**Kick-off: remote-controlled washing robot for solar panels**

A rental firm wants a battery-driven robot that travels over photovoltaic arrays and scrubs them with water. It hires machines by the day to roof and solar-farm crews. The users change weekly, read little and knock things about. The depot repairs what comes back.

**The work**
- Modules are 2 m long. Two passes must clean that length.
- It crosses gaps of 50 mm between modules and climbs wet glass at 15 degrees, towing its hose, which pulls with about 30 N.
- It must not scratch the glass, which can reach 85 °C in the sun.
- Crews bring water at up to 10 bar through a hose with a G1/2 end. The robot must not drive over that hose when it turns.
- One charge lasts 3 hours of washing.

**Safety**
- The operator stands off the array. The robot stops by itself at the array's edge, and when the radio link is lost.
- On slopes, crews clip a safety line to it. The line must hold the robot if it loses its grip.

**Handling and upkeep**
- Two people lift it: 45 kg at most.
- It travels across a van bay 1.35 m wide.
- Brushes lose 10 mm of bristle before they are scrapped, and must scrub properly until then.
- One person changes a brush at the depot with hand tools in 15 minutes.
- Electrical parts meet IP65, since crews hose the machine down.

**Making it**
- 200 a year, sold as a middle-priced machine: cheaper than the fixed robots of large solar farms, but built to survive hire.
- We are a sheet-metal and turning shop with two assemblers. Tooling money covers small tools, but no large mould.

# The design

**What the brief asks in newtons**

My mass budget is 37 kg. The piece-by-piece estimate stands at 41.6 kg, so I size with that.

- Slope: 41.6 × 9.81 × sin 15° = 106 N. The hose adds 30 N and the bristles about 15 N: 151 N in all.
- Lifting: 408 N over two handles, about 205 N each.
- Safety line: twice slope and hose, 2 × 136 = 272 N, so 275 N on one handle.

**Getting about on wet glass**

1. **Two belts, not four wheels.** A 100 mm wheel drops 50 − √(50² − 25²) = 6.7 mm into a 50 mm gap and strikes the next module's edge. A belt on a 460 mm wheelbase bridges it. A robot that spans the row from rails would avoid the grip problem, but must be matched to each site, which does not suit hire.

2. **Grip decides the climb.** The brush carries about 52 N, which leaves 342 N on the belts at 15 degrees. The tread is soft 40 Shore A rubber with zigzag grooves to wipe water away. I specify a friction of 0.5 on wet glass: 171 N of grip against 151 N.

3. **One gearmotor per track.** Thirty T10 teeth give 300 mm a turn, so 100 rpm makes 30 m/min. Climbing, belt drag and starting need about 218 N, or 5.2 N m a side at the 47.7 mm pitch radius. Each motor gives 0.318 × 30 × 0.85 = 8.1 N m. Its shaft sits 15 mm below centre. A centred shaft would put the 80 mm frame 16 mm above the glass, below the tub floor at 24 mm.

4. **A bearing outside each drive pulley.** Peak torque is 10.7 N m, a pull of 224 N. I allow twice that, 450 N, for both belt strands together. Hung on the gearmotor alone, it would bend the 15 mm shaft with 450 × 0.083 = 37 N m. A flange bearing on the side plate takes about 320 N of it. Its studs stand in 8.5 mm holes and are tightened after the frame, so the bearing finds the motor's axis.

5. **A rocking bogie.** Three 50 mm rollers, 115 mm apart, press each belt down between its end wheels. A V rib in the belt runs in grooves in every wheel and keeps the belt on.

**Scrubbing 2 m in two passes**

6. **One 1,100 mm brush in front.** Two passes cover 2,200 mm, which leaves 200 mm of overlap. A second brush head, at roughly 10 kg, would take the robot past 45 kg.

7. **Motor behind the beam.** In line with the brush, the 135 mm motor and a coupling would bring the width to about 1,330 mm, with only 20 mm to spare in the van. Folded back and joined by a 1:1 toothed belt, it leaves 1,200 mm over the screw heads. Bristle drag is about 15 N × 0.075 m = 1.1 N m; the drive is rated at 2.6 N m at 500 rpm.

8. **Brush depth set by hand.** The head turns on two M8 bolts and is clamped by two more in arc slots. Its range runs from 17 mm clear of the glass to 20 mm deep. A brush worn by 10 mm can still press 10 mm deep. A motor here would be one more thing for hirers to break.

9. **Four fan nozzles, 280 mm apart.** At the deepest setting each 110 degree fan wets 400 mm, so neighbours overlap.

**Keeping the hose out of the tracks**

10. **A swivelling arm.** A hose fixed to the tail gets run over in a turn. A 20 mm stainless pipe carries the coupling 800 mm from a swivel on the front cover, beyond the body's farthest corner, 639 mm away, whichever way it points. The hose's 30 N at 0.8 m and the arm's own weight load the swivel with about 28 N m. Two polymer bushes 33 mm apart take about 850 N each, near 5 MPa. A folded 3 mm bridge under the cover passes the moment to the tub walls.

**Stopping at the edge**

11. **Four ultrasonic sensors look down, two ahead and two behind.** Each gives a signal only while it sees glass, so a cut lead or dead sensor also stops the robot. The front pair leads the drive axle by 147 mm. Downhill, speed is held to 18 m/min. The belts then brake at (0.5 × 394 − 106 − 30) / 41.6 = 1.47 m/s². Stopping takes 60 mm to tell a gap from an edge, 24 mm of delay and 31 mm of slide: 115 mm.

12. **A stop that needs no processor.** The transmitter's stop button, or loss of radio, opens one contact. A latching button on the front cover breaks the same line. Either disables the drivers, opens the power relays and drops the track brakes.

**A body from flat sheet**

13. **Folded aluminium, not a moulded shell.** At 200 a year a shell of 670 × 690 mm would need a large mould, which is ruled out. A 2.5 mm 5052 tub carries the drives; 2 mm panels close it. Its 388 mm inside width takes two 148 mm gearmotors end to end, with 92 mm left for leads.

14. **Battery.** 25.2 V × 32 Ah = 806 Wh. Its 70 cells stand in ten rows of seven, 133 × 190 mm, in a case of 150 × 240 mm. Washing along a row draws about 190 W: brush 125, tracks 43, brakes 15, controls 7. At that rate nine tenths of the pack lasts 3.8 hours. Pack and control box sit under a hinged, sealed lid.

**Making**

- Sheet parts: 5052, or 304 for tensioners, lid stays, latch cam, shims and swivel base; laser cut, and folded at an inner radius of one thickness; outer panels powder coated.
- Wheels: 6061, turned and anodised. The drive pulleys are also hobbed and broached.
- Shafts and axles: 303 stainless, turned.
- Head beam: 6063 profile with screw ports, from a small die of its own; sawn, drilled and tapped.
- Hood, spray bar and bosses: welded, then pipe threads tapped, since welding would distort them.
- Sensor shrouds: glass-filled nylon, 800 a year, the one small mould.
- Belt guard: printed PA12, needing no tool.
- Bought: gearmotors, drivers, belts, brush, bearings, battery, radio, sensors, valve and fittings.

**Assembly and service**

1. Bolt end panels, gearmotors and bridge to the tub.
2. Build drives, idlers and bogies on the bench; mount them on the tub walls.
3. Push the idlers forward, slide the belts on, close side plates and corners.
4. Tighten the flange bearings, then tension the belts.
5. Add covers, control box, battery and lid.
6. Build the head, bolt it on with its shims, plug in its one lead.
7. Fit swivel, pipe and link hose; test for leaks, edge stopping and grip.

To change a brush, unbolt the idle-side plate from the beam and slide the roller off the drive stub.

**Check against the brief**

- 2 m in two passes: met for width, 2,200 mm; how clean it leaves the glass is to be tested.
- 50 mm gaps: to be tested; the sensors ignore gaps up to 60 mm. Crossed more than about 34 degrees off square, a 50 mm gap measures longer than that and stops the robot; how the controller allows for the slant is to be worked out.
- 15 degrees wet: to be tested on clean glass, missed on fouled. It rests on a friction of 0.5, and slip starts near 17.5 degrees. On fouled glass at 0.4 the limit is about 13 degrees. The tread must reach 0.5 on such glass too, since 151 / 342 = 0.44 barely holds the climb and leaves nothing for starting; softer rubber, which wears faster, is to be tried.
- No scratches: to be tested; at work the robot touches the glass only with rubber tread and nylon bristles, but the hose drags on it too.
- 85 °C glass: missed for the idlers' and rollers' bearing seats, if the hubs get that hot. From 20 °C a 32 mm aluminium seat opens by 32 × 65 × (23.6 − 10.2) × 10⁻⁶ = 0.028 mm more than its stainless ring, and the press is 0.025 mm. The rollers' 28 mm seats open by 0.024 mm, and the 0.001 mm left is less than the rings' own tolerance. Both need a retaining compound. Battery and electronics are to be tested, once the heat that reaches the pack is worked out.
- G1/2 and 10 bar: coupling fits; leaks to be tested.
- Hose clear of the tracks: the arm holds its end clear; a slack hose is to be tested.
- 3 hours: to be tested. The calculation gives 3.8 hours with a new pack. To last 3 hours at 80% of its capacity it needs 190 × 3 / (0.9 × 0.8) = 792 Wh, and has 806 Wh. A pack of 645 Wh would by then last only 2.4 hours.
- Edge stop: to be tested. From 30 m/min downhill it needs 185 mm, so the drive axle would pass the edge, though not the centre of mass. On fouled glass at 0.4 that happens even at 18 m/min: braking at (0.4 × 394 − 136) / 41.6 = 0.52 m/s², it needs 170 mm, so the tread must grip better or the speed limit drop. In reverse the rear pair leads the idler axle by only 86 mm, so that axle can pass the edge even at 18 m/min. The controller therefore holds reverse to 6 m/min with the brush stopped, since its spin would push the robot backwards: braking at (0.5 × 342 − 136) / 41.6 = 0.84 m/s², it then stops in 60 + 8 + 6 = 74 mm. An idler drawn fully aft by its 8 mm of take-up leaves only 78 mm, so reverse stops are to be tested with it there. The rear pair also stands 37 mm inside the tracks' outer edges; how far a track can swing over a side edge in a turn is to be worked out.
- Radio loss: to be tested. With the transmitter's button alone, someone beside the robot would depend on the operator to stop it, so the front cover has a latching one, in series with the receiver's contact. When the hose arm points ahead and to the left, it lies only 23 mm above that button. Whether a hand still presses it at once is to be tested; if not, the button must move outward, where the arm is higher.
- Safety line: missed. The handle is sized for 275 N, to be tested, but it will not arrest a fall. The line needs an eye of its own on the tub and a shock absorber, both sized for a drop over the edge; that load is to be worked out.
- 45 kg: to be weighed. The estimate is 41.6 kg; that is under the limit by less than a tenth, and over my 37 kg budget. The centre of mass lies about 100 mm ahead of the body's middle, where handles would let the nose hang down, so both stand 100 mm forward; lifting is to be tested.
- 1.35 m bay: met, 1,200 mm, with the hose arm turned aft.
- 10 mm of brush wear: met for reach, since a worn brush still presses 10 mm deep; how well it scrubs is to be tested.
- Brush change in 15 minutes: to be tested. A track belt takes longer, since head, side plate, corners and track cover come off.
- IP65: to be tested. Motors, battery, switch, stop button, meter, edge sensors, fuse holder and control box are rated IP65 or better. The tub round them is only splash-proof and drains, so a fuse holder sold merely as sealed would not do. Switch, stop button and meter are usually sealed only at the panel's face; unless their makers rate the backs too, the terminals need sealed boots.
- Middle price: not costed. Whether two assemblers can build 200 a year is to be worked out from the assembly hours.
- Knocks in hire: not shown; blows to the head and the hose arm are to be tested.

**What can still send it off the roof**

Fouled glass: at a friction of 0.4 and 15 degrees the belts hold 0.4 × 342 = 137 N, one newton more than slope and hose pull, so backing downhill the robot cannot brake in time. With a tread that grips such glass at 0.5 it stops in the same 74 mm as on clean glass.

The model that follows has neither a tread proven on fouled glass nor the safety line's eye and shock absorber. Both needs hold up its release, as do the idlers' and rollers' bearing seats.

design.py (build123d, millimetres) builds the pieces and their assembly, and ends with product, the parts list, where each made piece names the folder of its shop programs. Its other words: bodies: what moves as one, the first standing still; joins: how the copies of a body hold; joints: a tree, each at 0 in the pose drawn; stops: copies that meet at the end of a range; loops: pins that close a linkage; couples: gears, screws, belts and cables; rolls: how it runs on the floor; cables: drawn only; order: each copy with the way it comes from, and how far; show: about six seconds of the product at work; along: threaded on before the wire is fixed; yearly: how many are made in a year; spec: the ratings, loads, sizes and flows of such a product; drives: what moves each axis. Part 1 of 4:

FILE: design.py
"""Tracked solar panel cleaning robot. It drives toward -x; its left side is -y.

Chassis sheets are drawn about the middle of the body at the glass, head pieces about the head's pivot,
round pieces about their own axis z.
"""

import math
from functools import cache
from itertools import pairwise

from build123d import *


CUT = Mode.SUBTRACT
SIDES = (-1, 1)  # left, right; also front, rear
SHIM, SHEET, PLATE, THICK = 1, 2, 3, 6  # stock thicknesses; each bends at an inner radius of one thickness
EDGE, SMALL_EDGE, SINK = 0.5, 0.3, 0.2  # chamfers and lead-ins; on small pieces; at the mouth of a thread
PITCH = {3: 0.5, 4: 0.7, 5: 0.8, 6: 1, 8: 1.25}
CORE = {3: 2.5, 4: 3.3, 5: 4.2, 6: 5, 8: 6.8}
CLEAR = {3: 3.4, 4: 4.5, 5: 5.5, 6: 6.6, 8: 8.4}
N7, M5, G6 = -0.02, 0.01, -0.01  # bearing seats: in a housing, on a turning shaft, on a standing axle
WHEEL_SEAT = -0.025  # in an aluminium wheel: the tight half of N7, which still grips at 85 C
END_PLAY, CLIP_PLAY = 0.3, 0.1  # beside a stay; behind a clip
CLINCH = {3: (4.2, 6.3, 1.5), 4: (5.4, 7.9, 2), 5: (6.4, 8.7, 2), 6: (8.7, 11, 4), 8: (10.5, 12.7, 5.5)}  # shank, body, height
G18, G14, G12 = (9.728, 0.907), (13.157, 1.337), (20.955, 1.814)  # ISO 228 pipe threads: diameter, pitch
G18_CORE, G14_CORE = 8.8, 11.8
RIVET_NUT_HOLE, RIVET_NUT_HEAD = 6, 0.8  # M4

# Body
BODY_X, BODY_Y = 335, 345
SILL_Z, DECK_Z = 32, 122
COVER_Z = DECK_Z + SHEET
RETURN_X = 305  # edge of the end panels' flanges
FLANGE_X = RETURN_X - SHEET
WEB_Y = 325
WEB_IN = WEB_Y - SHEET
TUB_Y, FLOOR_Z, TUB_T = 196.5, 24, 2.5
TUB_X, TUB_IN, FLOOR_IN = BODY_X - SHEET, TUB_Y - TUB_T, FLOOR_Z + TUB_T
TUB_FLANGE, TUB_END_Z, TUB_WINDOW = 20, 104, ((28, 126), (42, 94))
TAB_Z, TAB_H, TAB_PLAY = range(44, 101, 14), 7, (0.4, 0.25)  # the tub's walls locate the end panels by tabs; play across and along a slot
LIP_Z, COVER_X = 110, 326
PANEL_Y, SIDE_X = BODY_Y - 1, TUB_X - SHEET  # the corners lie between panel and side plate
CORNER_Y, CORNER_Z, CORNER_HOLE = 335, (44, 110), 7  # the wide holes let the corners be set flush
PANEL_STUDS = [(s * 140, z) for s in SIDES for z in (48, 92)]
DECK_SCREWS = [(s * 317, y) for s in SIDES for y in (222, 300)]
HANDLE_X, HANDLE_Y, HANDLE_H, HANDLE_D, HANDLE_R = 60, 334, 37, 8, 12
HANDLE_MID = -100  # the handles stand beside the centre of mass, so that the robot hangs level
FERRULE, FERRULE_BORE, HANDLE_THREAD = [(12, 10)], (HANDLE_D + 0.2, 9), 10
SENSOR_THREAD, SENSOR_L = (18, 1), 40  # ultrasonic edge sensors
SENSOR_X, SENSOR_Y, SENSOR_TAB = 313, 280, (16, 36)  # the rear pair; how far its tab reaches ahead and to each side
SENSOR_LEAN = 5  # the head's pitch with the bristles 15 deep: at work the sensors look square at the glass, within 2 degrees
SHROUD_MOUTH, SHROUD_FACE, SHROUD_TOP = -9, 9, 19  # along the sensor; its face lies 18 up the shroud, whose rim is inside its blind zone of 20
SHROUD_D, SHROUD_BORE, SKIRT_BORE, SHROUD_HOLE, DRAFT = 23, 18.4, 19.6, 24, 1
SHROUD_FLANGE, SHROUD_T, SHROUD_SCREWS, SHROUD_SCREW_HOLE = (14, 33), 3, 26, 5
GROMMET_Z, LEAD_Z, LEAD_HOLE = 100, 64, 14  # where the rear sensors' leads and the head's lead leave the tub
DRAINS = [(a * 315, b * 60) for a in SIDES for b in SIDES]

# Tracks: T10 timing belt with a K13 guide rib
TEETH, BELT_PITCH, PULLEY_D = 30, 10, 93.65
BELT_W, BELT_BACK, TREAD, TOOTH_H = 75, 2, 7, 2.5
RIB_W, RIB_TIP, RIB_H = 13, 8.5, 6.5
TREAD_GROOVE, TREAD_RINGS, ZIGZAG = 3, (-19, 0, 19), 5  # grooves along the tread and zigzags across it wipe the water off the glass
AXLE_Z = PULLEY_D / 2 + BELT_BACK + TREAD
DRIVE_X, WHEELBASE = -233, 460
IDLER_X, BOGIE_X, BOGIE_Z = DRIVE_X + WHEELBASE, DRIVE_X + WHEELBASE / 2, 77
TRACK_Y, PULLEY_W = 279.5, 76
PULLEY_IN, PULLEY_OUT = TRACK_Y - PULLEY_W / 2, TRACK_Y + PULLEY_W / 2
GAP_DEPTH, GAP_FLOOR, GAP_MOUTH = TOOTH_H + 0.2, 3.9, 5.8  # gap for the T10 belt's tooth, 3.5 to 5.3 wide
IDLER_D = PULLEY_D - 2 * TOOTH_H  # plain, on the tips of the belt's teeth
DRIVE_HOLES, IDLER_HOLES = (22, 26), (18, 28)  # six lightening holes: diameter, radius of their circle
RECESS_D, HUB_W = 82, 45
GROOVE_W, GROOVE_TIP, GROOVE_H = 14, 9.2, 7  # K13 guide groove
SHAFT_D, KEY_W, KEY_L, KEYSEAT, KEYWAY = 15, 5, 32, 3, 9.8  # DIN 6885 key 5 x 5
TAKE_UP = 8  # the idler's travel each way in the side plate
SLACKEN = 22  # its travel forward in the tub's wall; the belt's rib needs 17 to pass over both wheels
TENSION_OUT, TENSIONER = 12, (43, 20, 19)  # screw off the wall; end of the leg, width, lip
FLANGE_BOLTS, FLANGE_H, FLANGE_T, FLANGE_BOSS = 24, 16.5, 5.5, 34  # KFL001 flange bearing
FLANGE_HOLE = 8.5  # round M6 studs: the bearing finds the gearmotor's axis before its nuts are tightened
MOTOR_FRAME, MOTOR_OFFSET, MOTOR_PILOT, MOTOR_L, MOTOR_SHAFT = 80, 15, 34, 148, 35  # 80 frame gearmotor
MOTOR_BOLTS = [(a * 47 / math.sqrt(2), MOTOR_OFFSET + b * 47 / math.sqrt(2)) for a in SIDES for b in SIDES]
ROLLER_D, ROLLER_W, ROLLER_X = 50, 64, (-115, 0, 115)
ROLLER_RECESS, ROLLER_HUB = 44, 37
WHEEL_PLAY = 0.5  # idlers and rollers float so far on their axles, and no inner ring is clamped
ROLLER_Z = TREAD + BELT_BACK + TOOTH_H + ROLLER_D / 2
BOGIE_W, BUSH_D = 67.5, 17  # between the bogie plates; leaves the bogie 0.5 of end play
BOGIE_PRESS = 0.08  # of a bush in its bogie plate; its bore closes by as much, to E10
B6001, B6002, B6902 = (12, 28, 8, 17.1), (15, 32, 9, 20.4), (15, 28, 7, 19.2)  # bore, outside, width, inner ring

# Turned pieces: (diameter, where the step ends)
HUB_IN, HUB_OUT = TRACK_Y - HUB_W / 2 - TUB_Y, TRACK_Y + HUB_W / 2 - TUB_Y
SOCKET_START, SOCKET_DEPTH, SOCKET_SLOT, SET_SCREW_Z = 2, 32, 30, 18
DRIVE_SHAFT = [(25, 41), (20, HUB_IN), (SHAFT_D - 0.03, WEB_IN - FLANGE_H - TUB_Y), (12 + M5, WEB_Y + 0.5 - TUB_Y)]
CLIP_D, CLIP_W, CLIP_GROOVE, CLIP_Z = 12, 1.3, 1.35, HUB_OUT + 2 * CLIP_PLAY  # DIN 6799
CIRCLIP_D, CIRCLIP_W, CIRCLIP_Z = 11.5, 1.1, WEB_IN - 1 + CLIP_PLAY - TUB_Y  # DIN 471
AXLE_L = WEB_IN - TUB_Y
TRACK_AXLE = [(20, PULLEY_IN - TUB_Y), (SHAFT_D + G6, AXLE_L)]
AXLE_SPACER, SPACER_BORE = [(20, WEB_IN - PULLEY_OUT)], SHAFT_D + 0.2
IDLER_SLEEVE = (19, SHAFT_D + 0.5, (PULLEY_W - HUB_W - WHEEL_PLAY) / 2)  # outside, bore, length; one at each side of the hub
ROLLER_SLEEVE = (16, B6001[0] + 0.3, (BOGIE_W - ROLLER_HUB - WHEEL_PLAY) / 2)
ROLLER_AXLE = [(B6001[0] + G6, BOGIE_W / 2)]
AXLE_THREAD, ROLLER_THREAD = 20, 12
IDLER_SEAT, ROLLER_SEAT = (B6002[1] + WHEEL_SEAT, B6002[2]), (B6001[1] + WHEEL_SEAT, B6001[2])
WHEEL_BORE, WHEEL_EDGE = 25, 1

# Yellow covers
TOP_Y = 196
NOSE_X, NOSE_REAR, NOSE_Z, LEDGE_X = -338, -75, 154, -50
LID_X, LID_Z, LID_EDGE = -66, 143, 128
SEAL_H, REAR_SEAL_H, SEAL_W = 6, 10, 9  # the shut lid squeezes them by 2 and 4
SEAL_X, SEAL_Y = LID_X + (SHEET - SEAL_W) / 2, TOP_Y - 2 * SHEET
HINGE_X, HINGE_Z, HINGE_Y, HINGE_L, LEAF = 339, 126, (-172, 0, 172), 34, 1.5
RIVET_Y, RIVET_Z, RIVET_HOLE = 10, (111, 134.5), 3.1
LID_OPEN = 115  # there the stays drop on to their pins and hold it
LATCH_X, LATCH_Y, LATCH_PIVOT, LATCH_SCREWS = -24, 10, -31, (-45, 65)
LATCH_TURN, CAM_L, CAM_SQUARE = 35, 32, 8
RAMP_Y, RAMP_L, RAMP_W, RAMP_ANGLE = -10, 14.5, 20, 12  # the cam's leading wing draws the lid down 3
STAY_TOP, STAY_FOOT, STAY_OFF = (220, 134.5), (50, 106), 7
STAY_BUSH, STAY_BORE = [(9, STAY_OFF), (6, STAY_OFF + SHEET + END_PLAY)], 4.2
STAY_NOTCH, LID_OFF = (-1.5, 7), (7, 12)  # the catch at the slot's end; how far aft and up the unscrewed lid unhooks
STAY_EYE_R, STAY_HOOK_R = 6, 14  # round the top pin; round the catch, whose back alone stops the lid as it falls open
NOSE_SCREWS = [(-96, s * 178) for s in SIDES]
SWITCH_AT, METER_AT, STOP_AT, AERIAL_AT = (-285, 131), (-285, 66), (-285, -66), (-289, -143)
BRIDGE_X, BRIDGE_LEG, BRIDGE_SCREWS = (-250, -80), (-244, -86, 92), [(-165, 103), (-105, 103)]
BRIDGE_NOTCH = (-180, 114, 8)  # the legs reach over the gearmotors to carry the front flange: rear edge, top and radius of their notch

# Swivel and pipe; heights above the front cover
SWIVEL_X, SWIVEL_TURN = -203, -11
BASE_D, BASE_T, BASE_HOLE, BARREL_D, BARREL_Z, NECK_D, NECK_Z = 80, 5, 36, 44, 29, 25, 39
SWIVEL_BOLTS = [(31 * math.cos(a), 31 * math.sin(a)) for a in map(math.radians, (60, 150, 240, 330))]
PORT_Z, PORT_TURNS, PASSAGE, CROSS_HOLE = 19, (180, 28), 8, 6.5  # the corners of a 21 mm hexagon turn 1.9 clear of the base
PORT_STEPS, PORT_GRIP = [(G14[0], 12.5), (G14_CORE, 15), (CROSS_HOLE, 21)], 9  # ISO 7 Rp1/4, 11.5 of thread at the barrel's sides; how far a fitting goes in
JOURNAL, TOP_JOURNAL, WAIST = 20, 18, 19.6  # only the two polymer bushes touch the spindle
SWIVEL_BUSH, BUSH_FLANGE = (22, 8), 1  # the lower bush's outside and length; the upper one sits in the O-rings' bore and hangs by its flange
JOURNAL_PLAY, BUSH_PRESS, BUSH_E10 = 0.05, 0.06, 0.07  # pressed in, a bush's bore closes to E10 and runs with 0.12 of play
THRUST_D, THRUST_T, SLEEVE_D, SLEEVE_L = 26, 1.5, 28, 41
PIPE_Z, WAIST_L = NECK_Z + THRUST_T + SLEEVE_L / 2, SLEEVE_L - 2 * SWIVEL_BUSH[1] + 1
CAP_Z, CAP_H, CAP_AF, CAP_EDGE = NECK_Z + THRUST_T + SLEEVE_L + BUSH_FLANGE + 0.4, 15, 22, 0.5
CAP_THREAD, CAP_PLUG, CAP_RELIEF = (10, 1), 9, (8.4, 2)
# The hose's 28 N m give 45 MPa in the spindle's grooves and 5 MPa in the bushes; the pipe would bend before the spindle
SPINDLE_FOOT, LAND_END = BASE_T / 2, PIPE_Z + SLEEVE_L / 2 - SWIVEL_BUSH[1] - 0.5
SPINDLE = [(BASE_HOLE - 0.2, BASE_T), (BARREL_D, BARREL_Z), (NECK_D, NECK_Z), (JOURNAL - JOURNAL_PLAY, LAND_END), (TOP_JOURNAL - JOURNAL_PLAY, CAP_Z)]
RING_Z, RING_GROOVE, RING_W = (PIPE_Z - 8.5, PIPE_Z + 8.5), 17, 2.65  # O-ring 17 x 2
SPINDLE_BORE = [(CAP_THREAD[0], CAP_PLUG + 2), (CAP_THREAD[0] - CAP_THREAD[1], CAP_PLUG + 5), (7, CAP_Z - PORT_Z + PASSAGE / 2)]
GALLERY_W = 9
UNDERCUT = [(JOURNAL / 2, -6.5), (JOURNAL / 2 + 0.3, -5), (JOURNAL / 2 + 0.3, 5), (JOURNAL / 2, 6.5)]  # lets the upper O-ring pass the port
PIPE_D, PIPE_WALL, PIPE_R, PIPE_SEAT = 20, 2, 40, 11
CRANK_X, CRANK_RISE, CRANK_ANGLE, PIPE_SLOPE, PIPE_END = 108, 53, 35, 3, 800  # it swings over the elbow at every setting of the head
CRANK_END = CRANK_X + CRANK_RISE / math.tan(math.radians(CRANK_ANGLE))
PIPE_RISE = CRANK_RISE + (PIPE_END - CRANK_END) * math.tan(math.radians(PIPE_SLOPE))

# Head, about its pivot: x to the rear, z up
PIVOT_X, PIVOT_Z, HEAD_PITCH = -320, 65.5, 10
CLAMP_R, HEAD_RANGE = 32, (-7, 6)
HEAD_Y = 564
BEAM_X, BEAM_Y, BEAM_Z, BEAM_WALL = (-73, -43), HEAD_Y - SHEET, (-40, 50), 1.6
LAND_X, LAND_W, LAND_H = -55, 9, 7.5  # takes the threads of the hood's screws
BEAM_MID = sum(BEAM_X) / 2
BEAM_PORTS = [(BEAM_MID, z) for z in (-20, 30)]
BEAM_VENTS, BEAM_VENT_D, BEAM_THREAD = [(s * y, 5) for s in SIDES for y in (445, 526)], 5, 22
BRACKET_X, BRACKET_Z = 12, (-35, 47)
BRACKET_Y = BODY_Y + SHIM  # the fork slides on with this much play a side, which a shim then fills
BRACKET_TABS, BRACKET_TAB_HOLE = (-29, 40), 8.6  # square tabs locate the brackets in the beam for welding
EYE_X, EYE_Y, EYE_Z = BEAM_MID + 1, 380, BEAM_Z[0] - RIVET_NUT_HEAD  # the front edge sensors stand in the beam, outside the tracks
EYE_EXIT = (412, 19)  # their leads leave it inside the motor cover
BRUSH_AT, BRUSH_D, BRUSH_L, BRUSH_CORE = (-163, -19), 150, 1100, 50
BRUSH_BORE, BRUSH_SEAT = 35, (36, 42)  # the 40 x 2.5 tube as sold, and as bored at each end
BRUSH_PIN_Y, BRUSH_SLOT = 542, (4.2, 12)  # an open slot across each end takes the stub's pin: width, depth
BRISTLE_ROWS = 20
NOSE_R, TAIL_R, GUARD_R = 35, 38, 35
HOOD_FOOT, HOOD_Z, RIB_DEPTH = -71, 99, 23
HOOD_RIDGE = HOOD_FOOT - (HOOD_Z - BEAM_Z[1] - SHEET)
HOOD_SCREWS = [(LAND_X, s * y) for s in SIDES for y in (430, 530)]
HOOD_SLIT = (15, 525)
BAR_D, BAR_WALL, BAR_X = 25, 3, -222
BAR_Z = HOOD_Z - BAR_D / 2
HOOD_EDGE = BAR_X + math.sqrt((BAR_D / 2) ** 2 - (BAR_D / 2 - SHEET) ** 2)
NOZZLE_Y, NOZZLE_AIM = (-420, -140, 140, 420), 15
OUTLET_D, OUTLET_Z, NOZZLE_THREAD = 15, (8.5, 19), 7  # a welded boss for each nozzle
INLET_D, INLET_Z, ELBOW_Z = 18, (6, 26), 127
INLET, INLET_THREAD, BAR_THREAD = [(INLET_D - 0.1, INLET_Z[1])], 12, 15
BOSS_D, BOSS_H, SPIGOT_D, SPIGOT_H, BOSS_LIP, BOSS_EYE = 50, 12, 32, 3, 2, 24
BOSS, BOSS_THREAD = [(SPIGOT_D - 0.05, 0), (BOSS_D, BOSS_H)], 7
BOSS_BORE = [(B6902[1] + N7, SPIGOT_H + BOSS_H - BOSS_LIP), (BOSS_EYE, SPIGOT_H + BOSS_H)]
BOSS_CLIP_D, BOSS_CLIP_W, BOSS_CLIP_Z = 29.4, 1.3, BOSS_H - BOSS_LIP - B6902[2] - CLIP_PLAY  # DIN 472
BOSS_SCREWS = [(20.5 * math.cos(a), 20.5 * math.sin(a)) for a in map(math.radians, (30, 150, 270))]
PLATE_OUT = HEAD_Y + THICK
SEAT_OUT = PLATE_OUT + BOSS_H - BOSS_LIP
SMALL_TEETH, SMALL_PITCH, SMALL_CENTRES, SMALL_W, SMALL_BORE = 28, 5, 165, 23, 12  # 470-5M belt
BRUSH_MOTOR_Z, BRUSH_MOTOR_L, BRUSH_PILOT = 10.5, 135, 40
BRUSH_MOTOR_AT = (BRUSH_AT[0] + math.sqrt(SMALL_CENTRES ** 2 - (BRUSH_MOTOR_Z - BRUSH_AT[1]) ** 2), BRUSH_MOTOR_Z)
BRUSH_BOLT_R, BELT_TAKE_UP = 26, 1.5  # the motor slides so far each way to tension its belt
BRUSH_MOTOR_BOLTS = [(a * BRUSH_BOLT_R, b * BRUSH_BOLT_R) for a, b in ((1, 0), (0, 1), (-1, 0), (0, -1))]
STUB_PLUG, STUB_HOLLOW, STUB_THREAD, BRUSH_PIN_D = 40, (25, 35), 12, 4  # stub shafts count from the roller's end
STUB_ROOT, STUB_SEAT = [(BRUSH_SEAT[0] - 0.04, 0), (39, 3)], SEAT_OUT - BRUSH_L / 2  # the roller slides on by hand, up to a collar
STUB_FLOAT = 1  # the idle stub slides so far each way in its bearing
IDLE_STUB = [*STUB_ROOT, (18, STUB_SEAT - B6902[2] - STUB_FLOAT), (B6902[0] + G6, STUB_SEAT + STUB_FLOAT)]
DRIVE_STUB = [*STUB_ROOT, (18, STUB_SEAT - B6902[2]), (B6902[0], STUB_SEAT - 0.2), (SMALL_BORE, STUB_SEAT + SMALL_W - 0.2)]
SMALL_KEY, SMALL_KEY_L, SMALL_KEYSEAT, SMALL_KEY_Y = 4, 14, 2.5, SEAT_OUT + 11  # DIN 6885 key 4 x 4
GUARD_H, GUARD_BLEND, GUARD_SCREWS = 39, 4, [(-115, -10), (-38, 4)]
CASE_Y, CASE_X, CASE_Z = 396, 37, (-25, 49)
CASE_SCREWS = [(y, -33) for y in (420, 540)]
PLUG_AT, LEAD_AT = (18, -6), (-27, -6)  # the head's socket, and where its lead passes the bracket

# Control box and battery
BOX_X, BOX_Y, BOX_H, BOX_LID, BOX_WALL = (-42, 133), 137.5, 59, 6, 3
BOX_MID = sum(BOX_X) / 2
BOX_STUDS = [(x, s * 147) for s in SIDES for x in (-22, 28)]
BOX_CORNERS = [(BOX_MID + a * 80, b * 130) for a in SIDES for b in SIDES]
MOUNT_Z, MOUNT_SCREWS = 35, [(BOX_MID + a * 74, b * 116) for a in SIDES for b in SIDES]
MOUNT_TOP = MOUNT_Z + PLATE
DRIVER_X, DRIVER_Y, RECEIVER_Y, UNIT_SCREW = 13, (-30, 30, 92), -98, 31
BOARD_X, BOARD_L, BOARD_W, BOARD_T, STANDOFF_L = 90, 70, 220, 1.6, 10
BOARD_Z = MOUNT_Z + STANDOFF_L
BOARD_HOLES = [(a * 30, y) for a in SIDES for y in (-89, 0, 89)]
SOCKETS = {"radio": (-24, -101), "left signal": (-27, -46), "left power": (-27, -14), "right power": (-27, 14), "right signal": (-27, 46),
           "brush power": (-27, 76), "brush signal": (-22, 102), "left brake": (-13, -30), "right brake": (-13, 30),
           "meter": (-13, 66), "stop": (-13, -66), "head sensors": (-13, 90), "rear left": (23, -38), "rear right": (23, 38), "supply": (5, 101)}
LOW_Z, HIGH_Z, MOTOR_LEAD_Y, SUPPLY_X = 52, 74, 20, (85, 105)
BATTERY_X, BATTERY_Y, BATTERY_H, STRAP_Y, OUTLET = (150, 300), 120, 75, 140, (172, 80)
PAD_Y, PAD_H, PAD_GAP = 85, 6, 4
TRAY_H, TRAY_STUD_Y, TRAY_TONGUE, TRAY_TAB = 22, 165, 27, (30, 68)
BATTERY_MID, BATTERY_Z = sum(BATTERY_X) / 2, FLOOR_IN + SHEET
FUSE_AT, FUSE_L, FUSE_STUD, FUSE_Z = (0, 170), 50, 32, 44


def side_plane(y):
    """Across the robot at y: sketch x is x, sketch y is z, the normal is -y."""
    return Plane.XZ.offset(-y)


def end_plane(x):
    """Along the robot at x: sketch x is y, sketch y is z."""
    return Plane.YZ.offset(x)


def level(z):
    return Plane.XY.offset(z)


def bent(plane, t, *face):
    """Section of a folded sheet: one face runs through the corners given, the metal lies to its right."""
    corners = [Vector(*p) for p in face]
    ways = [(b - a).normalized() for a, b in pairwise(corners)]
    right = [Vector(w.Y, -w.X) for w in ways]
    back = [p + (a + b) * (t / (1 + a.dot(b))) for p, a, b in zip(corners, [right[0], *right], [*right, right[-1]])]
    with BuildSketch(plane) as section:
        Polygon(*corners, *back[::-1], align=None)
        for near, far, (a, b) in zip(corners[1:], back[1:], pairwise(ways)):
            for corner, radius in zip((near, far), (t, 2 * t) if a.cross(b).Z > 0 else (2 * t, t)):
                fillet(section.vertices().sort_by_distance(corner)[0], radius)
    return section.sketch


def patch(plane, across, along, radius=0):
    """A rectangle between two pairs of coordinates."""
    with BuildSketch(plane) as sketch:
        with Locations((sum(across) / 2, sum(along) / 2)):
            Rectangle(abs(across[1] - across[0]), abs(along[1] - along[0]))
        if radius:
            fillet(sketch.vertices(), radius)
    return sketch.sketch


def rounds(plane, d, *spots):
    with BuildSketch(plane) as sketch:
        with Locations(*(spots or [(0, 0)])):
            Circle(d / 2)
    return sketch.sketch


def slot(plane, width, a, b):
    a, b = Vector(*a), Vector(*b)
    with BuildSketch(plane) as sketch:
        SlotCenterPoint((a + b) / 2, b, width)
    return sketch.sketch


def hexagon(plane, flats):
    with BuildSketch(plane) as sketch:
        RegularPolygon(flats / 2, 6, major_radius=False)
    return sketch.sketch


def shape(plane, points):
    with BuildSketch(plane) as sketch:
        Polygon(*points, align=None)
    return sketch.sketch


def wrapped(plane, *circles):
    """The outline of a band drawn round the circles (x, y, radius), which are listed anticlockwise; radius 0 is a corner."""
    runs = []
    for (ax, ay, ar), (bx, by, br) in pairwise([*circles, circles[0]]):
        out = math.atan2(by - ay, bx - ax) - math.acos((ar - br) / math.hypot(bx - ax, by - ay))
        way = Vector(math.cos(out), math.sin(out))
        runs.append((Vector(ax, ay) + way * ar, Vector(bx, by) + way * br))
    with BuildSketch(plane) as sketch:
        with BuildLine():
            for (a, b), (c, _) in pairwise([*runs, runs[0]]):
                Line(a, b)
                if (c - b).length > 1e-6:
                    TangentArc(b, c, tangent=b - a)
        make_face()
    return sketch.sketch


def shaft_line(start, steps, edge=EDGE):
    """(radius, z) along a stepped shaft that begins at z = start, its outside corners chamfered."""
    points = []
    for z, (a, b) in zip([start, *(z for _, z in steps)], pairwise([0, *(d / 2 for d, _ in steps), 0])):
        points += [(a, z), (b - edge, z), (b, z + edge)] if b > a else [(a, z - edge), (a - edge, z), (b, z)]
    return points


def shaft(start, *steps, edge=EDGE):
    return shape(Plane.XZ, shaft_line(start, steps, edge))


def bore_line(steps, edge=EDGE):
    """(radius, depth) down a stepped bore of (diameter, depth), with a lead-in at its mouth."""
    points, depth = [(steps[0][0] / 2 + edge, 0)], edge
    for d, end in steps:
        points += [(d / 2, depth), (d / 2, end)]
        depth = end
    return points


def bore(mouth, way, *steps, drilled=False, edge=EDGE):
    line = bore_line(steps, edge)
    tip = line[-1][1] + drilled * line[-1][0] * math.tan(math.radians(20))
    return shape(Plane.XZ, [(r, mouth + way * depth) for r, depth in [(0, 0), *line, (0, tip)]])


def tapped(m, depth):
    """The steps of a blind tapped hole."""
    return (m, depth), (CORE[m], depth + 3 * PITCH[m])


def groove(d, z, width):
    return patch(Plane.XZ, (d / 2, d / 2 + 6), (z, z + width))


def guide_groove(floor):
    """Section of the V groove for the belt's rib, from its floor radius outward."""
    return shape(Plane.XZ, [(floor, -GROOVE_TIP / 2), (floor + GROOVE_H, -GROOVE_W / 2), (floor + GROOVE_H + 1, -GROOVE_W / 2),
                            (floor + GROOVE_H + 1, GROOVE_W / 2), (floor + GROOVE_H, GROOVE_W / 2), (floor, GROOVE_TIP / 2)])


def about(centre, spots):
    return [(centre[0] + x, centre[1] + y) for x, y in spots]


def idler_slot(plane, forward):
    return slot(plane, CLEAR[8], (IDLER_X - forward, AXLE_Z), (IDLER_X + TAKE_UP, AXLE_Z))


def sensor_tab(y):
    """The underside of a rear sensor's tab, about the sensor. It rises forward as the head does at work, so one shroud fits all four corners."""
    return Plane(Location((SENSOR_X, y, SILL_Z + (BODY_X - SENSOR_X) * math.tan(math.radians(SENSOR_LEAN))), (0, SENSOR_LEAN, 0)))


def six_spots(radius):
    return [(radius * math.cos(a), radius * math.sin(a)) for a in map(math.radians, range(30, 360, 60))]


# Chassis

def make_tub():
    end, wall_z = TUB_X - TUB_T, DECK_Z - 3 * TUB_T
    with BuildPart() as tub:
        extrude(bent(Plane.YZ, TUB_T, (-TUB_Y - TUB_FLANGE, DECK_Z), (-TUB_IN, DECK_Z), (-TUB_IN, FLOOR_IN), (TUB_IN, FLOOR_IN), (TUB_IN, DECK_Z), (TUB_Y + TUB_FLANGE, DECK_Z)), FLANGE_X, both=True)
        extrude(bent(Plane.YZ, TUB_T, (-TUB_IN, wall_z), (-TUB_IN, FLOOR_IN), (TUB_IN, FLOOR_IN), (TUB_IN, wall_z)), end - TUB_T, both=True)
        extrude(bent(Plane.XZ, TUB_T, (-end, TUB_END_Z), (-end, FLOOR_IN), (end, FLOOR_IN), (end, TUB_END_Z)), TUB_IN - TUB_T, both=True)
        for s in SIDES:
            extrude(patch(side_plane(s * TUB_Y), (-TUB_X, TUB_X), (SILL_Z, wall_z)), s * TUB_T)
            for z in TAB_Z:
                extrude(patch(side_plane(s * TUB_Y), (-BODY_X, BODY_X), (z - TAB_H / 2, z + TAB_H / 2)), s * TUB_T)
        extrude(rounds(Plane.XZ, MOTOR_PILOT + 0.3, (DRIVE_X, AXLE_Z)), TUB_Y, both=True, mode=CUT)
        extrude(rounds(Plane.XZ, CLEAR[5], *about((DRIVE_X, AXLE_Z), MOTOR_BOLTS)), TUB_Y, both=True, mode=CUT)
        extrude(rounds(Plane.XZ, CLEAR[8], (BOGIE_X, BOGIE_Z)), TUB_Y, both=True, mode=CUT)
        extrude(idler_slot(Plane.XZ, SLACKEN), TUB_Y, both=True, mode=CUT)
        extrude(rounds(Plane.XZ, 12, (SENSOR_X, GROMMET_Z)), TUB_Y, both=True, mode=CUT)
        extrude(rounds(Plane.XZ, CLINCH[5][0], *BRIDGE_SCREWS), TUB_Y, both=True, mode=CUT)
        extrude(rounds(Plane.XZ, CLEAR[4], STAY_FOOT), TUB_Y, both=True, mode=CUT)
        extrude(rounds(Plane.YZ, CLEAR[5], *PANEL_STUDS), TUB_X, both=True, mode=CUT)
        extrude(rounds(Plane.YZ, CLEAR[6], *[(s * (TUB_IN - TENSION_OUT), AXLE_Z) for s in SIDES]), TUB_X, mode=CUT)
        for s in SIDES:  # the panels close these windows
            extrude(patch(Plane.YZ, [s * y for y in TUB_WINDOW[0]], TUB_WINDOW[1], 8), TUB_X, both=True, mode=CUT)
        extrude(rounds(Plane.YZ, LEAD_HOLE + 10, (0, LEAD_Z)), -TUB_X, mode=CUT)
        extrude(rounds(level(FLOOR_Z), 5, *FLOOR_STUDS), TUB_T, mode=CUT)
        extrude(rounds(level(FLOOR_Z), CLINCH[5][0], *STRAP_SCREWS), TUB_T, mode=CUT)
        extrude(rounds(level(FLOOR_Z), 8, *DRAINS), TUB_T, mode=CUT)
    return tub.part


def end_panel():
    """What the front and the rear panel share, drawn at the rear."""
    across, along = TAB_PLAY
    with BuildPart() as panel:
        extrude(bent(Plane.XZ, SHEET, (RETURN_X, DECK_Z), (BODY_X, DECK_Z), (BODY_X, SILL_Z)), PANEL_Y, both=True)
        for s in SIDES:
            for z in TAB_Z:
                extrude(patch(end_plane(BODY_X), (s * (TUB_IN - across), s * (TUB_Y + across)), (z - TAB_H / 2 - along, z + TAB_H / 2 + along)), -SHEET, mode=CUT)
            extrude(rounds(level(DECK_Z), CLINCH[4][0], *[(x, s * y) for x, y in DECK_SCREWS if x > 0]), -SHEET, mode=CUT)
            extrude(rounds(end_plane(BODY_X), CLEAR[5], *[(s * CORNER_Y, z) for z in CORNER_Z]), -SHEET, mode=CUT)
        extrude(rounds(end_plane(BODY_X), 5, *PANEL_STUDS), -SHEET, mode=CUT)
    return panel.part


def make_front_panel():
    with BuildPart() as panel:
        add(end_panel())
        extrude(rounds(end_plane(BODY_X), LEAD_HOLE, (0, LEAD_Z)), -SHEET, mode=CUT)
    return panel.part


def make_rear_panel():
    bend, (ahead, half) = 2 * SHEET, SENSOR_TAB
    with BuildPart() as panel:
        add(end_panel())
        for y in (-SENSOR_Y, SENSOR_Y):  # a tab behind each track carries an edge sensor
            tab = sensor_tab(y)
            tip = tab.origin - tab.x_dir * ahead
            extrude(patch(end_plane(BODY_X), (y - half - 2.5, y + half + 2.5), (SILL_Z, SILL_Z + bend + 2)), -SHEET, mode=CUT)
            extrude(bent(side_plane(y), SHEET, (BODY_X, SILL_Z + 10), (BODY_X, SILL_Z), (tip.X, tip.Z)), half, both=True)
            extrude(rounds(tab, SHROUD_HOLE), SHEET, mode=CUT)
            extrude(rounds(tab, CLINCH[4][0], *[(0, s * SHROUD_SCREWS) for s in SIDES]), SHEET, mode=CUT)
        extrude(rounds(end_plane(BODY_X), CLEAR[6], *[(y, AXLE_Z) for y in TENSION_Y]), -SHEET, mode=CUT)
        extrude(rounds(end_plane(BODY_X), CLINCH[3][0], *[(y, RIVET_Z[0]) for y in RIVETS_Y]), -SHEET, mode=CUT)
    return panel.part


def make_right_corner():
    """As it stands at the rear; at the front the two hands change sides."""
    bend = 2 * SHEET
    with BuildPart() as corner:
        extrude(bent(level(SILL_Z), SHEET, (RETURN_X, BODY_Y), (TUB_X, BODY_Y), (TUB_X, WEB_Y)), DECK_Z - bend - SILL_Z)
        extrude(patch(side_plane(BODY_Y), (RETURN_X, TUB_X - bend), (SILL_Z, DECK_Z - SHEET - 0.5)), SHEET)
        extrude(rounds(side_plane(BODY_Y), CLINCH[8][0], *MOUNT_SPOTS), SHEET, mode=CUT)
        extrude(rounds(end_plane(TUB_X), CORNER_HOLE, *CORNER_SPOTS), -SHEET, mode=CUT)
    return corner.part


def make_left_corner():
    with BuildPart() as corner:
        add(make_right_corner())
        mirror(about=Plane.XZ, mode=Mode.REPLACE)
    return corner.part


def make_right_side_plate():
    bend, rim = 2 * SHEET, BODY_Y - 2 * SHEET
    with BuildPart() as plate:
        extrude(bent(Plane.YZ, SHEET, (WEB_IN, BOGIE_Z), (WEB_IN, DECK_Z), (rim, DECK_Z)), FLANGE_X, both=True)
        extrude(bent(Plane.YZ, SHEET, (rim + 1, SILL_Z), (WEB_IN, SILL_Z), (WEB_IN, BOGIE_Z)), SIDE_X - bend, both=True)
        extrude(bent(level(SILL_Z + bend), SHEET, (SIDE_X, rim), (SIDE_X, WEB_IN), (-SIDE_X, WEB_IN), (-SIDE_X, rim)), DECK_Z - SILL_Z - 2 * bend - 1.5)
        extrude(rounds(side_plane(WEB_Y), 22, (DRIVE_X, AXLE_Z)), SHEET, mode=CUT)
        extrude(rounds(side_plane(WEB_Y), FLANGE_HOLE, *[(DRIVE_X + s * FLANGE_BOLTS, AXLE_Z) for s in SIDES]), SHEET, mode=CUT)
        extrude(rounds(side_plane(WEB_Y), CLEAR[8], (BOGIE_X, BOGIE_Z)), SHEET, mode=CUT)
        extrude(idler_slot(side_plane(WEB_Y), TAKE_UP), SHEET, mode=CUT)
        extrude(rounds(Plane.YZ, CLINCH[5][0], *[(CORNER_Y, z) for z in CORNER_Z]), SIDE_X, both=True, mode=CUT)
        extrude(slot(Plane.YZ, CORNER_HOLE, (WEB_Y + TENSION_OUT, AXLE_Z), (BODY_Y, AXLE_Z)), SIDE_X, mode=CUT)
        extrude(rounds(level(DECK_Z), CLEAR[5], *[(HANDLE_MID + s * HANDLE_X, HANDLE_Y) for s in SIDES]), -SHEET, mode=CUT)
        extrude(rounds(level(SILL_Z), 6, *[(HANDLE_MID + s * HANDLE_X, HANDLE_Y) for s in SIDES]), SHEET, mode=CUT)  # for the key
    return plate.part


def make_left_side_plate():
    with BuildPart() as plate:
        add(make_right_side_plate())
        mirror(about=Plane.XZ, mode=Mode.REPLACE)
    return plate.part


def make_right_track_cover():
    with BuildPart() as cover:
        extrude(bent(Plane.YZ, SHEET, (TUB_IN, COVER_Z), (BODY_Y, COVER_Z), (BODY_Y, LIP_Z)), FLANGE_X, both=True)
        extrude(patch(level(DECK_Z), (-COVER_X, COVER_X), (TUB_IN, BODY_Y - 2 * SHEET - 1.5)), SHEET)
        extrude(rounds(level(DECK_Z), CLEAR[4], *DECK_SCREWS), SHEET, mode=CUT)
        extrude(rounds(level(DECK_Z), CLEAR[5], *[(HANDLE_MID + s * HANDLE_X, HANDLE_Y) for s in SIDES]), SHEET, mode=CUT)
    return cover.part


def make_left_track_cover():
    with BuildPart() as cover:
        add(make_right_track_cover())
        mirror(about=Plane.XZ, mode=Mode.REPLACE)
    return cover.part


def make_handle():
    with BuildPart() as handle:
        with BuildLine(Plane.XZ) as path:
            FilletPolyline((-HANDLE_X, 0), (-HANDLE_X, HANDLE_H), (HANDLE_X, HANDLE_H), (HANDLE_X, 0), radius=HANDLE_R)
        sweep(rounds(Plane.XY, HANDLE_D, (-HANDLE_X, 0)), path.line)
        for d, depth in tapped(5, HANDLE_THREAD):
            extrude(rounds(Plane.XY, d, (-HANDLE_X, 0), (HANDLE_X, 0)), depth, mode=CUT)
    return handle.part


def make_ferrule():
    with BuildPart() as ferrule:
        revolve(shaft(0, *FERRULE))
        revolve(bore(FERRULE[0][1], -1, FERRULE_BORE, (CLEAR[5], FERRULE[0][1])), mode=CUT)
    return ferrule.part


def make_front_cover():
    bend = 2 * SHEET
    with BuildPart() as cover:
        extrude(bent(Plane.XZ, SHEET, (NOSE_X, COVER_Z), (NOSE_X, NOSE_Z), (NOSE_REAR, NOSE_Z), (NOSE_REAR, COVER_Z), (LEDGE_X, COVER_Z)), TOP_Y - bend, both=True)
        extrude(bent(end_plane(NOSE_X + bend), SHEET, (-TOP_Y, COVER_Z), (-TOP_Y, NOSE_Z), (TOP_Y, NOSE_Z), (TOP_Y, COVER_Z)), NOSE_REAR - NOSE_X - 2 * bend)
        for s in SIDES:
            extrude(patch(side_plane(s * TOP_Y), (NOSE_X, NOSE_REAR), (COVER_Z, NOSE_Z - bend)), s * SHEET)
        extrude(rounds(level(NOSE_Z), CLEAR[6], *about((SWIVEL_X, 0), SWIVEL_BOLTS)), -SHEET, mode=CUT)
        for d, spots in ((CLEAR[3], NOSE_SCREWS), (22.3, [SWITCH_AT, STOP_AT]), (28.4, [METER_AT]), (6.2, [AERIAL_AT])):
            extrude(rounds(level(NOSE_Z), d, *spots), -SHEET, mode=CUT)
    return cover.part


def make_swivel_bridge():
    top, (front, rear), (leg_from, leg_to, foot) = NOSE_Z - SHEET, BRIDGE_X, BRIDGE_LEG
    notch_x, notch_z, notch_r = BRIDGE_NOTCH
    with BuildPart() as bridge:
        extrude(bent(Plane.XZ, PLATE, (front, top - 22), (front, top), (rear, top), (rear, top - 22)), TUB_IN - 3 * PLATE, both=True)
        extrude(bent(end_plane(leg_from), PLATE, (-TUB_IN, foot), (-TUB_IN, top), (TUB_IN, top), (TUB_IN, foot)), leg_to - leg_from)
        extrude(patch(Plane.XZ, (leg_from - notch_r, notch_x), (foot - notch_r, notch_z), notch_r), TUB_IN, both=True, mode=CUT)
        extrude(rounds(Plane.XZ, CLEAR[5], *BRIDGE_SCREWS), TUB_IN, both=True, mode=CUT)
        extrude(rounds(level(top), CLINCH[6][0], *about((SWIVEL_X, 0), SWIVEL_BOLTS)), -PLATE, mode=CUT)
        extrude(rounds(level(top), 3, *NOSE_SCREWS), -PLATE, mode=CUT)
    return bridge.part


def make_lid():
    bend = 2 * SHEET
    with BuildPart() as lid:
        extrude(bent(Plane.XZ, SHEET, (LID_X, LID_EDGE), (LID_X, LID_Z), (BODY_X, LID_Z), (BODY_X, LID_EDGE)), TOP_Y - bend, both=True)
        extrude(bent(end_plane(LID_X + bend), SHEET, (-TOP_Y, LID_EDGE), (-TOP_Y, LID_Z), (TOP_Y, LID_Z), (TOP_Y, LID_EDGE)), BODY_X - LID_X - 2 * bend)
        for s in SIDES:
            extrude(patch(side_plane(s * TOP_Y), (LID_X, BODY_X), (LID_EDGE, LID_Z - bend)), s * SHEET)
        extrude(patch(level(LID_Z), (LATCH_X - 11, LATCH_X + 11), (LATCH_Y - 50, LATCH_Y + 50), 3), -SHEET, mode=CUT)
        extrude(rounds(level(LID_Z), CLEAR[4], *[(LATCH_X, y) for y in LATCH_SCREWS]), -SHEET, mode=CUT)
        extrude(rounds(end_plane(BODY_X), RIVET_HOLE, *[(y, RIVET_Z[1]) for y in RIVETS_Y]), -SHEET, mode=CUT)
        extrude(rounds(Plane.XZ, CLEAR[4], STAY_TOP), TOP_Y, both=True, mode=CUT)
    return lid.part


def seal_strip(length, high):
    """Soft EPDM sponge."""
    with BuildPart() as seal:
        extrude(patch(Plane.XY, (0, SEAL_W), (-length / 2, length / 2)), high)
    return seal.part


def make_front_seal():
    return seal_strip(2 * SEAL_Y, SEAL_H)


def make_side_seal():
    return seal_strip(COVER_X - SEAL_X, SEAL_H)


def make_rear_seal():
    return seal_strip(2 * (SEAL_Y + SEAL_W), REAR_SEAL_H)


def stay_reach(angle):
    """From the stay's foot to its top pin, with the lid open so far."""
    arm = (Vector(*STAY_TOP) - Vector(HINGE_X, HINGE_Z)).rotate(Axis.Z, -angle)
    return Vector(HINGE_X, HINGE_Z) + arm - Vector(*STAY_FOOT)


def make_lid_stay():
    """From its top pin along +x, +y up. With the lid open it drops until the foot's pin lies in the notch; it is lifted to shut the lid."""
    width, shut, full = STAY_BUSH[1][0] + 0.3, stay_reach(0).length, stay_reach(LID_OPEN).length - 0.25
    slope, (aft, up) = stay_reach(0).normalized(), LID_OFF
    mouth, notch = Vector(shut + aft * slope.X, aft * slope.Y), Vector(full, 0) + Vector(*STAY_NOTCH)
    with BuildPart() as stay:
        extrude(wrapped(Plane.XY, (0, 0, STAY_EYE_R), (notch.X, notch.Y, STAY_HOOK_R)), SHEET)
        extrude(rounds(Plane.XY, width), SHEET, mode=CUT)
        extrude(slot(Plane.XY, width, (shut - 5, 0), (full, 0)), SHEET, mode=CUT)
        extrude(slot(Plane.XY, width, (full, 0), (notch.X, notch.Y)), SHEET, mode=CUT)
        # A mouth in the lower edge hooks it over the foot's pin as the lid is fitted
        extrude(wrapped(Plane.XY, (shut - 5, 0, width / 2), (shut + 20, 0, width / 2), (mouth.X, mouth.Y, width / 2)), SHEET, mode=CUT)
        extrude(slot(Plane.XY, width, (mouth.X, mouth.Y), (mouth.X + up * slope.Y, mouth.Y - up * slope.X)), SHEET, mode=CUT)
    return stay.part


def make_stay_bush():
    with BuildPart() as bush:
        revolve(shaft(0, *STAY_BUSH, edge=SINK))
        extrude(rounds(Plane.XY, STAY_BORE), STAY_BUSH[-1][1], mode=CUT)
    return bush.part


def make_latch_cam():
    way = Vector(0, -1, 0).rotate(Axis.X, RAMP_ANGLE)
    tip = Vector(0, RAMP_Y, PLATE) + way * RAMP_L
    ramp = Plane((-CAM_L, tip.Y, tip.Z), (1, 0, 0), way.cross(Vector(1, 0, 0)))
    with BuildPart() as cam:
        extrude(rounds(Plane.XY, 20), PLATE)
        extrude(patch(Plane.XY, (-CAM_L, 0), (-7, 7)), PLATE)
        extrude(bent(end_plane(-CAM_L), PLATE, (tip.Y, tip.Z), (RAMP_Y, PLATE), (0, PLATE)), RAMP_W)
        extrude(shape(ramp, [(0, 0), (RAMP_W / 2, 0), (0, RAMP_L - 2)]), -PLATE, mode=CUT)
        extrude(patch(Plane.XY, (-CAM_SQUARE / 2 - 0.1, CAM_SQUARE / 2 + 0.1), (-CAM_SQUARE / 2 - 0.1, CAM_SQUARE / 2 + 0.1), 0.5), PLATE, mode=CUT)
    return cam.part


# Tracks

def make_drive_pulley():
    r, (hole, circle) = PULLEY_D / 2, DRIVE_HOLES
    floor, mouth = (math.sqrt(radius ** 2 - (width / 2) ** 2) for radius, width in ((r - GAP_DEPTH, GAP_FLOOR), (r, GAP_MOUTH)))
    with BuildPart() as pulley:
        with BuildSketch():
            Circle(r)
            with PolarLocations(0, TEETH):
                Polygon((floor, -GAP_FLOOR / 2), (mouth, -GAP_MOUTH / 2), (r + 1, 0), (mouth, GAP_MOUTH / 2), (floor, GAP_FLOOR / 2), align=None, mode=CUT)
            with Locations(*six_spots(circle)):
                Circle(hole / 2, mode=CUT)
        extrude(amount=PULLEY_W / 2, both=True)
        revolve(guide_groove(r - GROOVE_H), mode=CUT)
        for s in SIDES:
            revolve(bore(s * PULLEY_W / 2, -s, (RECESS_D, (PULLEY_W - HUB_W) / 2)), mode=CUT)
            revolve(bore(s * HUB_W / 2, -s, (SHAFT_D, HUB_W / 2)), mode=CUT)
        extrude(patch(Plane.XY, (0, KEYWAY), (-KEY_W / 2, KEY_W / 2)), HUB_W / 2, both=True, mode=CUT)
    return pulley.part


def wheel(d, width, groove_floor, recess, hub, bearing_seat):
    """A rim with the belt's guide groove, on a narrower hub with a bearing seat in each face."""
    with BuildPart() as part:
        revolve(shaft(-width / 2, (d, width / 2), edge=WHEEL_EDGE))
        revolve(guide_groove(groove_floor), mode=CUT)
        for s in SIDES:
            revolve(bore(s * width / 2, -s, (recess, (width - hub) / 2)), mode=CUT)
            revolve(bore(s * hub / 2, -s, bearing_seat, (WHEEL_BORE, hub / 2)), mode=CUT)
    return part.part


def make_idler_pulley():
    hole, circle = IDLER_HOLES
    with BuildPart() as pulley:
        add(wheel(IDLER_D, PULLEY_W, PULLEY_D / 2 - GROOVE_H, RECESS_D, HUB_W, IDLER_SEAT))
        extrude(rounds(Plane.XY, hole, *six_spots(circle)), HUB_W / 2, both=True, mode=CUT)
    return pulley.part


def keyseat(radius, width, length, z):
    """A round-ended seat on the +x side of a shaft, its floor at that radius."""
    return slot(end_plane(radius), width, (0, z - (length - width) / 2), (0, z + (length - width) / 2))


def make_drive_shaft():
    with BuildPart() as part:
        revolve(shaft(SOCKET_START, *DRIVE_SHAFT))
        revolve(bore(SOCKET_START, 1, (SHAFT_D, SOCKET_DEPTH), drilled=True), mode=CUT)
        revolve(groove(CLIP_D, CLIP_Z, CLIP_GROOVE), mode=CUT)
        revolve(groove(CIRCLIP_D, CIRCLIP_Z, CIRCLIP_W), mode=CUT)
        extrude(keyseat(SHAFT_D / 2 - KEYSEAT, KEY_W, KEY_L, TRACK_Y - TUB_Y), 5, mode=CUT)
        extrude(keyseat(SHAFT_D / 2 - 1, KEY_W, 2 * SOCKET_SLOT, SOCKET_START), 8, mode=CUT)  # for the gearmotor's key
        extrude(rounds(Plane.YZ, 5, (0, SET_SCREW_Z)), -15, mode=CUT)
    return part.part


def make_track_axle():
    with BuildPart() as axle:
        revolve(shaft(0, *TRACK_AXLE))
        for mouth, way in ((0, 1), (AXLE_L, -1)):
            revolve(bore(mouth, way, *tapped(8, AXLE_THREAD), drilled=True, edge=SINK), mode=CUT)
    return axle.part


def make_axle_spacer():
    with BuildPart() as spacer:
        revolve(shaft(0, *AXLE_SPACER, edge=SMALL_EDGE))
        revolve(bore(AXLE_SPACER[0][1], -1, (SPACER_BORE, AXLE_SPACER[0][1]), edge=SMALL_EDGE), mode=CUT)
    return spacer.part


def wheel_sleeve(d, hole, length):
    with BuildPart() as sleeve:
        revolve(shaft(0, (d, length), edge=SMALL_EDGE))
        for mouth, way in ((0, 1), (length, -1)):
            revolve(bore(mouth, way, (hole, length), edge=SMALL_EDGE), mode=CUT)
    return sleeve.part


def make_idler_sleeve():
    return wheel_sleeve(*IDLER_SLEEVE)


def make_roller_sleeve():
    return wheel_sleeve(*ROLLER_SLEEVE)


def tensioner(forward):
    """Its leg covers a slot that runs so far forward."""
    end, width, lip = TENSIONER
    with BuildPart() as bracket:
        extrude(bent(Plane.XZ, PLATE, (-forward - 5, PLATE), (end - PLATE, PLATE), (end - PLATE, lip)), width / 2, both=True)
        fillet(bracket.edges().filter_by(Axis.Z).group_by(Axis.X)[0], 3)
        extrude(rounds(Plane.XY, CLEAR[8]), PLATE, mode=CUT)
        extrude(rounds(end_plane(end), CLEAR[6], (0, TENSION_OUT)), -PLATE, mode=CUT)
    return bracket.part

def make_tensioner():
    return tensioner(TAKE_UP)


def make_inner_tensioner():
    return tensioner(SLACKEN + TAKE_UP)


def make_flange_plate():
    """Carries the flange bearing's two studs, so that its nuts are tightened from outside with one spanner."""
    with BuildPart() as plate:
        extrude(wrapped(Plane.XY, (FLANGE_BOLTS + 1, 0, 10), (0, 0, 23), (-FLANGE_BOLTS - 1, 0, 10), (0, 0, 23)), PLATE)
        extrude(rounds(Plane.XY, FLANGE_BOSS + 0.4), PLATE, mode=CUT)
        extrude(rounds(Plane.XY, 6, *[(s * FLANGE_BOLTS, 0) for s in SIDES]), PLATE, mode=CUT)
    return plate.part


def make_bogie_plate():
    drop = ROLLER_Z - BOGIE_Z
    with BuildPart() as plate:
        extrude(wrapped(Plane.XY, (0, 0, 17), (ROLLER_X[0], drop, 11), (ROLLER_X[-1], drop, 11)), PLATE)
        for s in SIDES:
            extrude(rounds(Plane.XY, 28, (s * 40, drop / 2 - 5)), PLATE, mode=CUT)
        extrude(rounds(Plane.XY, BUSH_D), PLATE, mode=CUT)
        extrude(rounds(Plane.XY, 6.2, *[(x, drop) for x in ROLLER_X]), PLATE, mode=CUT)
    return plate.part


def make_roller():
    return wheel(ROLLER_D, ROLLER_W, ROLLER_D / 2 + TOOTH_H - GROOVE_H, ROLLER_RECESS, ROLLER_HUB, ROLLER_SEAT)


def make_roller_axle():
    with BuildPart() as axle:
        revolve(shaft(-BOGIE_W / 2, *ROLLER_AXLE))
        for s in SIDES:
            revolve(bore(s * BOGIE_W / 2, -s, *tapped(6, ROLLER_THREAD), drilled=True, edge=SINK), mode=CUT)
    return axle.part


# Head

def clamp_spot(turn):
    angle = math.radians(HEAD_PITCH + turn)
    return -CLAMP_R * math.sin(angle), CLAMP_R * math.cos(angle)


def beam_section():
    (front, rear), (low, high) = BEAM_X, BEAM_Z
    with BuildSketch() as room:
        add(patch(Plane.XY, (front + BEAM_WALL, rear - BEAM_WALL), (low + BEAM_WALL, high - BEAM_WALL)))
        add(patch(Plane.XY, (LAND_X - LAND_W / 2, LAND_X + LAND_W / 2), (high - LAND_H, high)), mode=CUT)
        with Locations(*BEAM_PORTS):
            Rectangle(rear - front, BEAM_WALL, mode=CUT)
            Circle(6.5, mode=CUT)
        fillet(room.vertices(), 1)
    with BuildSketch(Plane.XZ) as section:
        add(patch(Plane.XY, BEAM_X, BEAM_Z, 1))
        add(room.sketch, mode=CUT)
        add(rounds(Plane.XY, CORE[8], *BEAM_PORTS), mode=CUT)
    return section.sketch


def make_head_beam():
    with BuildPart() as beam:
        extrude(beam_section(), BEAM_Y, both=True)
        for s in SIDES:
            extrude(rounds(side_plane(s * BEAM_Y), 8, *BEAM_PORTS), s * BEAM_THREAD, mode=CUT)
        extrude(rounds(level(BEAM_Z[1]), 5, *HOOD_SCREWS), -LAND_H, mode=CUT)
        extrude(rounds(end_plane(BEAM_X[1]), BEAM_VENT_D, *BEAM_VENTS), -BEAM_WALL, mode=CUT)
        extrude(rounds(end_plane(BEAM_X[1]), RIVET_NUT_HOLE, *CASE_SCREWS), -BEAM_WALL, mode=CUT)
        extrude(rounds(end_plane(BEAM_X[1]), BRACKET_TAB_HOLE, *BRACKET_SEATS), -BEAM_WALL, mode=CUT)
        extrude(rounds(end_plane(BEAM_X[1]), LEAD_HOLE, EYE_EXIT), -BEAM_WALL, mode=CUT)
        extrude(rounds(level(BEAM_Z[0]), SHROUD_HOLE, *EYES), -BEAM_Z[0], mode=CUT)
        extrude(rounds(level(BEAM_Z[0]), RIVET_NUT_HOLE, *EYE_NUTS), BEAM_WALL, mode=CUT)
    return beam.part


def on_sensor(height):
    """Across a sensor's axis, so far above its shroud's mounting face."""
    return Plane.XY.rotated((0, -SENSOR_LEAN, 0)).offset(height)


SHROUD_SEAT = Plane.XY.rotated((0, SENSOR_LEAN, 0))  # the shroud's mounting face, about the sensor's axis; its mould parts there


def make_sensor_shroud():
    """Hides the sensor's face from the bristles and the tread; what runs down the beam drips off its skirt."""
    (half_w, half_l), waist, slope = SHROUD_FLANGE, -SHROUD_T / 2, math.tan(math.radians(DRAFT))
    with BuildPart() as shroud:
        extrude(patch(level(SHROUD_T), (-half_w, half_w), (-half_l, half_l), 5), -3 * SHROUD_T, taper=DRAFT)
        split(bisect_by=SHROUD_SEAT, keep=Keep.BOTTOM)
        split(bisect_by=SHROUD_SEAT.offset(-SHROUD_T), keep=Keep.TOP)
        revolve(shape(Plane.XZ, [(0, SHROUD_MOUTH), *[(SHROUD_D / 2 - slope * abs(z - waist), z) for z in (SHROUD_MOUTH, waist, SHROUD_TOP)], (0, SHROUD_TOP)]))
        underside = shroud.faces().filter_by(SHROUD_SEAT).sort_by(Axis.Z)[0]
        fillet(underside.inner_wires()[0].edges(), 1)
        revolve(shape(Plane.XZ, [(0, SHROUD_MOUTH), (SKIRT_BORE / 2, SHROUD_MOUTH), (SHROUD_BORE / 2, SHROUD_FACE), (0, SHROUD_FACE)]), mode=CUT)
        extrude(rounds(level(SHROUD_FACE), SENSOR_THREAD[0]), SHROUD_TOP - SHROUD_FACE, mode=CUT)
        extrude(rounds(level(SHROUD_T), SHROUD_SCREW_HOLE, *[(0, s * SHROUD_SCREWS) for s in SIDES]), -3 * SHROUD_T, mode=CUT)
    return shroud.part


def make_head_bracket():
    with BuildPart() as bracket:
        with BuildSketch() as outline:
            add(patch(Plane.XY, (BEAM_X[1], BRACKET_X), BRACKET_Z))
            fillet(outline.vertices().group_by(Axis.X)[-1], 7)
            with Locations(*[(BEAM_X[1], z) for z in BRACKET_TABS]):
                Rectangle(THICK, THICK)
            Circle(CLEAR[8] / 2, mode=CUT)
            with BuildLine(mode=Mode.PRIVATE) as arc:
                RadiusArc(clamp_spot(HEAD_RANGE[1] - 0.3), clamp_spot(HEAD_RANGE[0] + 0.3), CLAMP_R)
            SlotArc(arc.edge(), CLEAR[8], mode=CUT)
        extrude(amount=THICK)
    return bracket.part
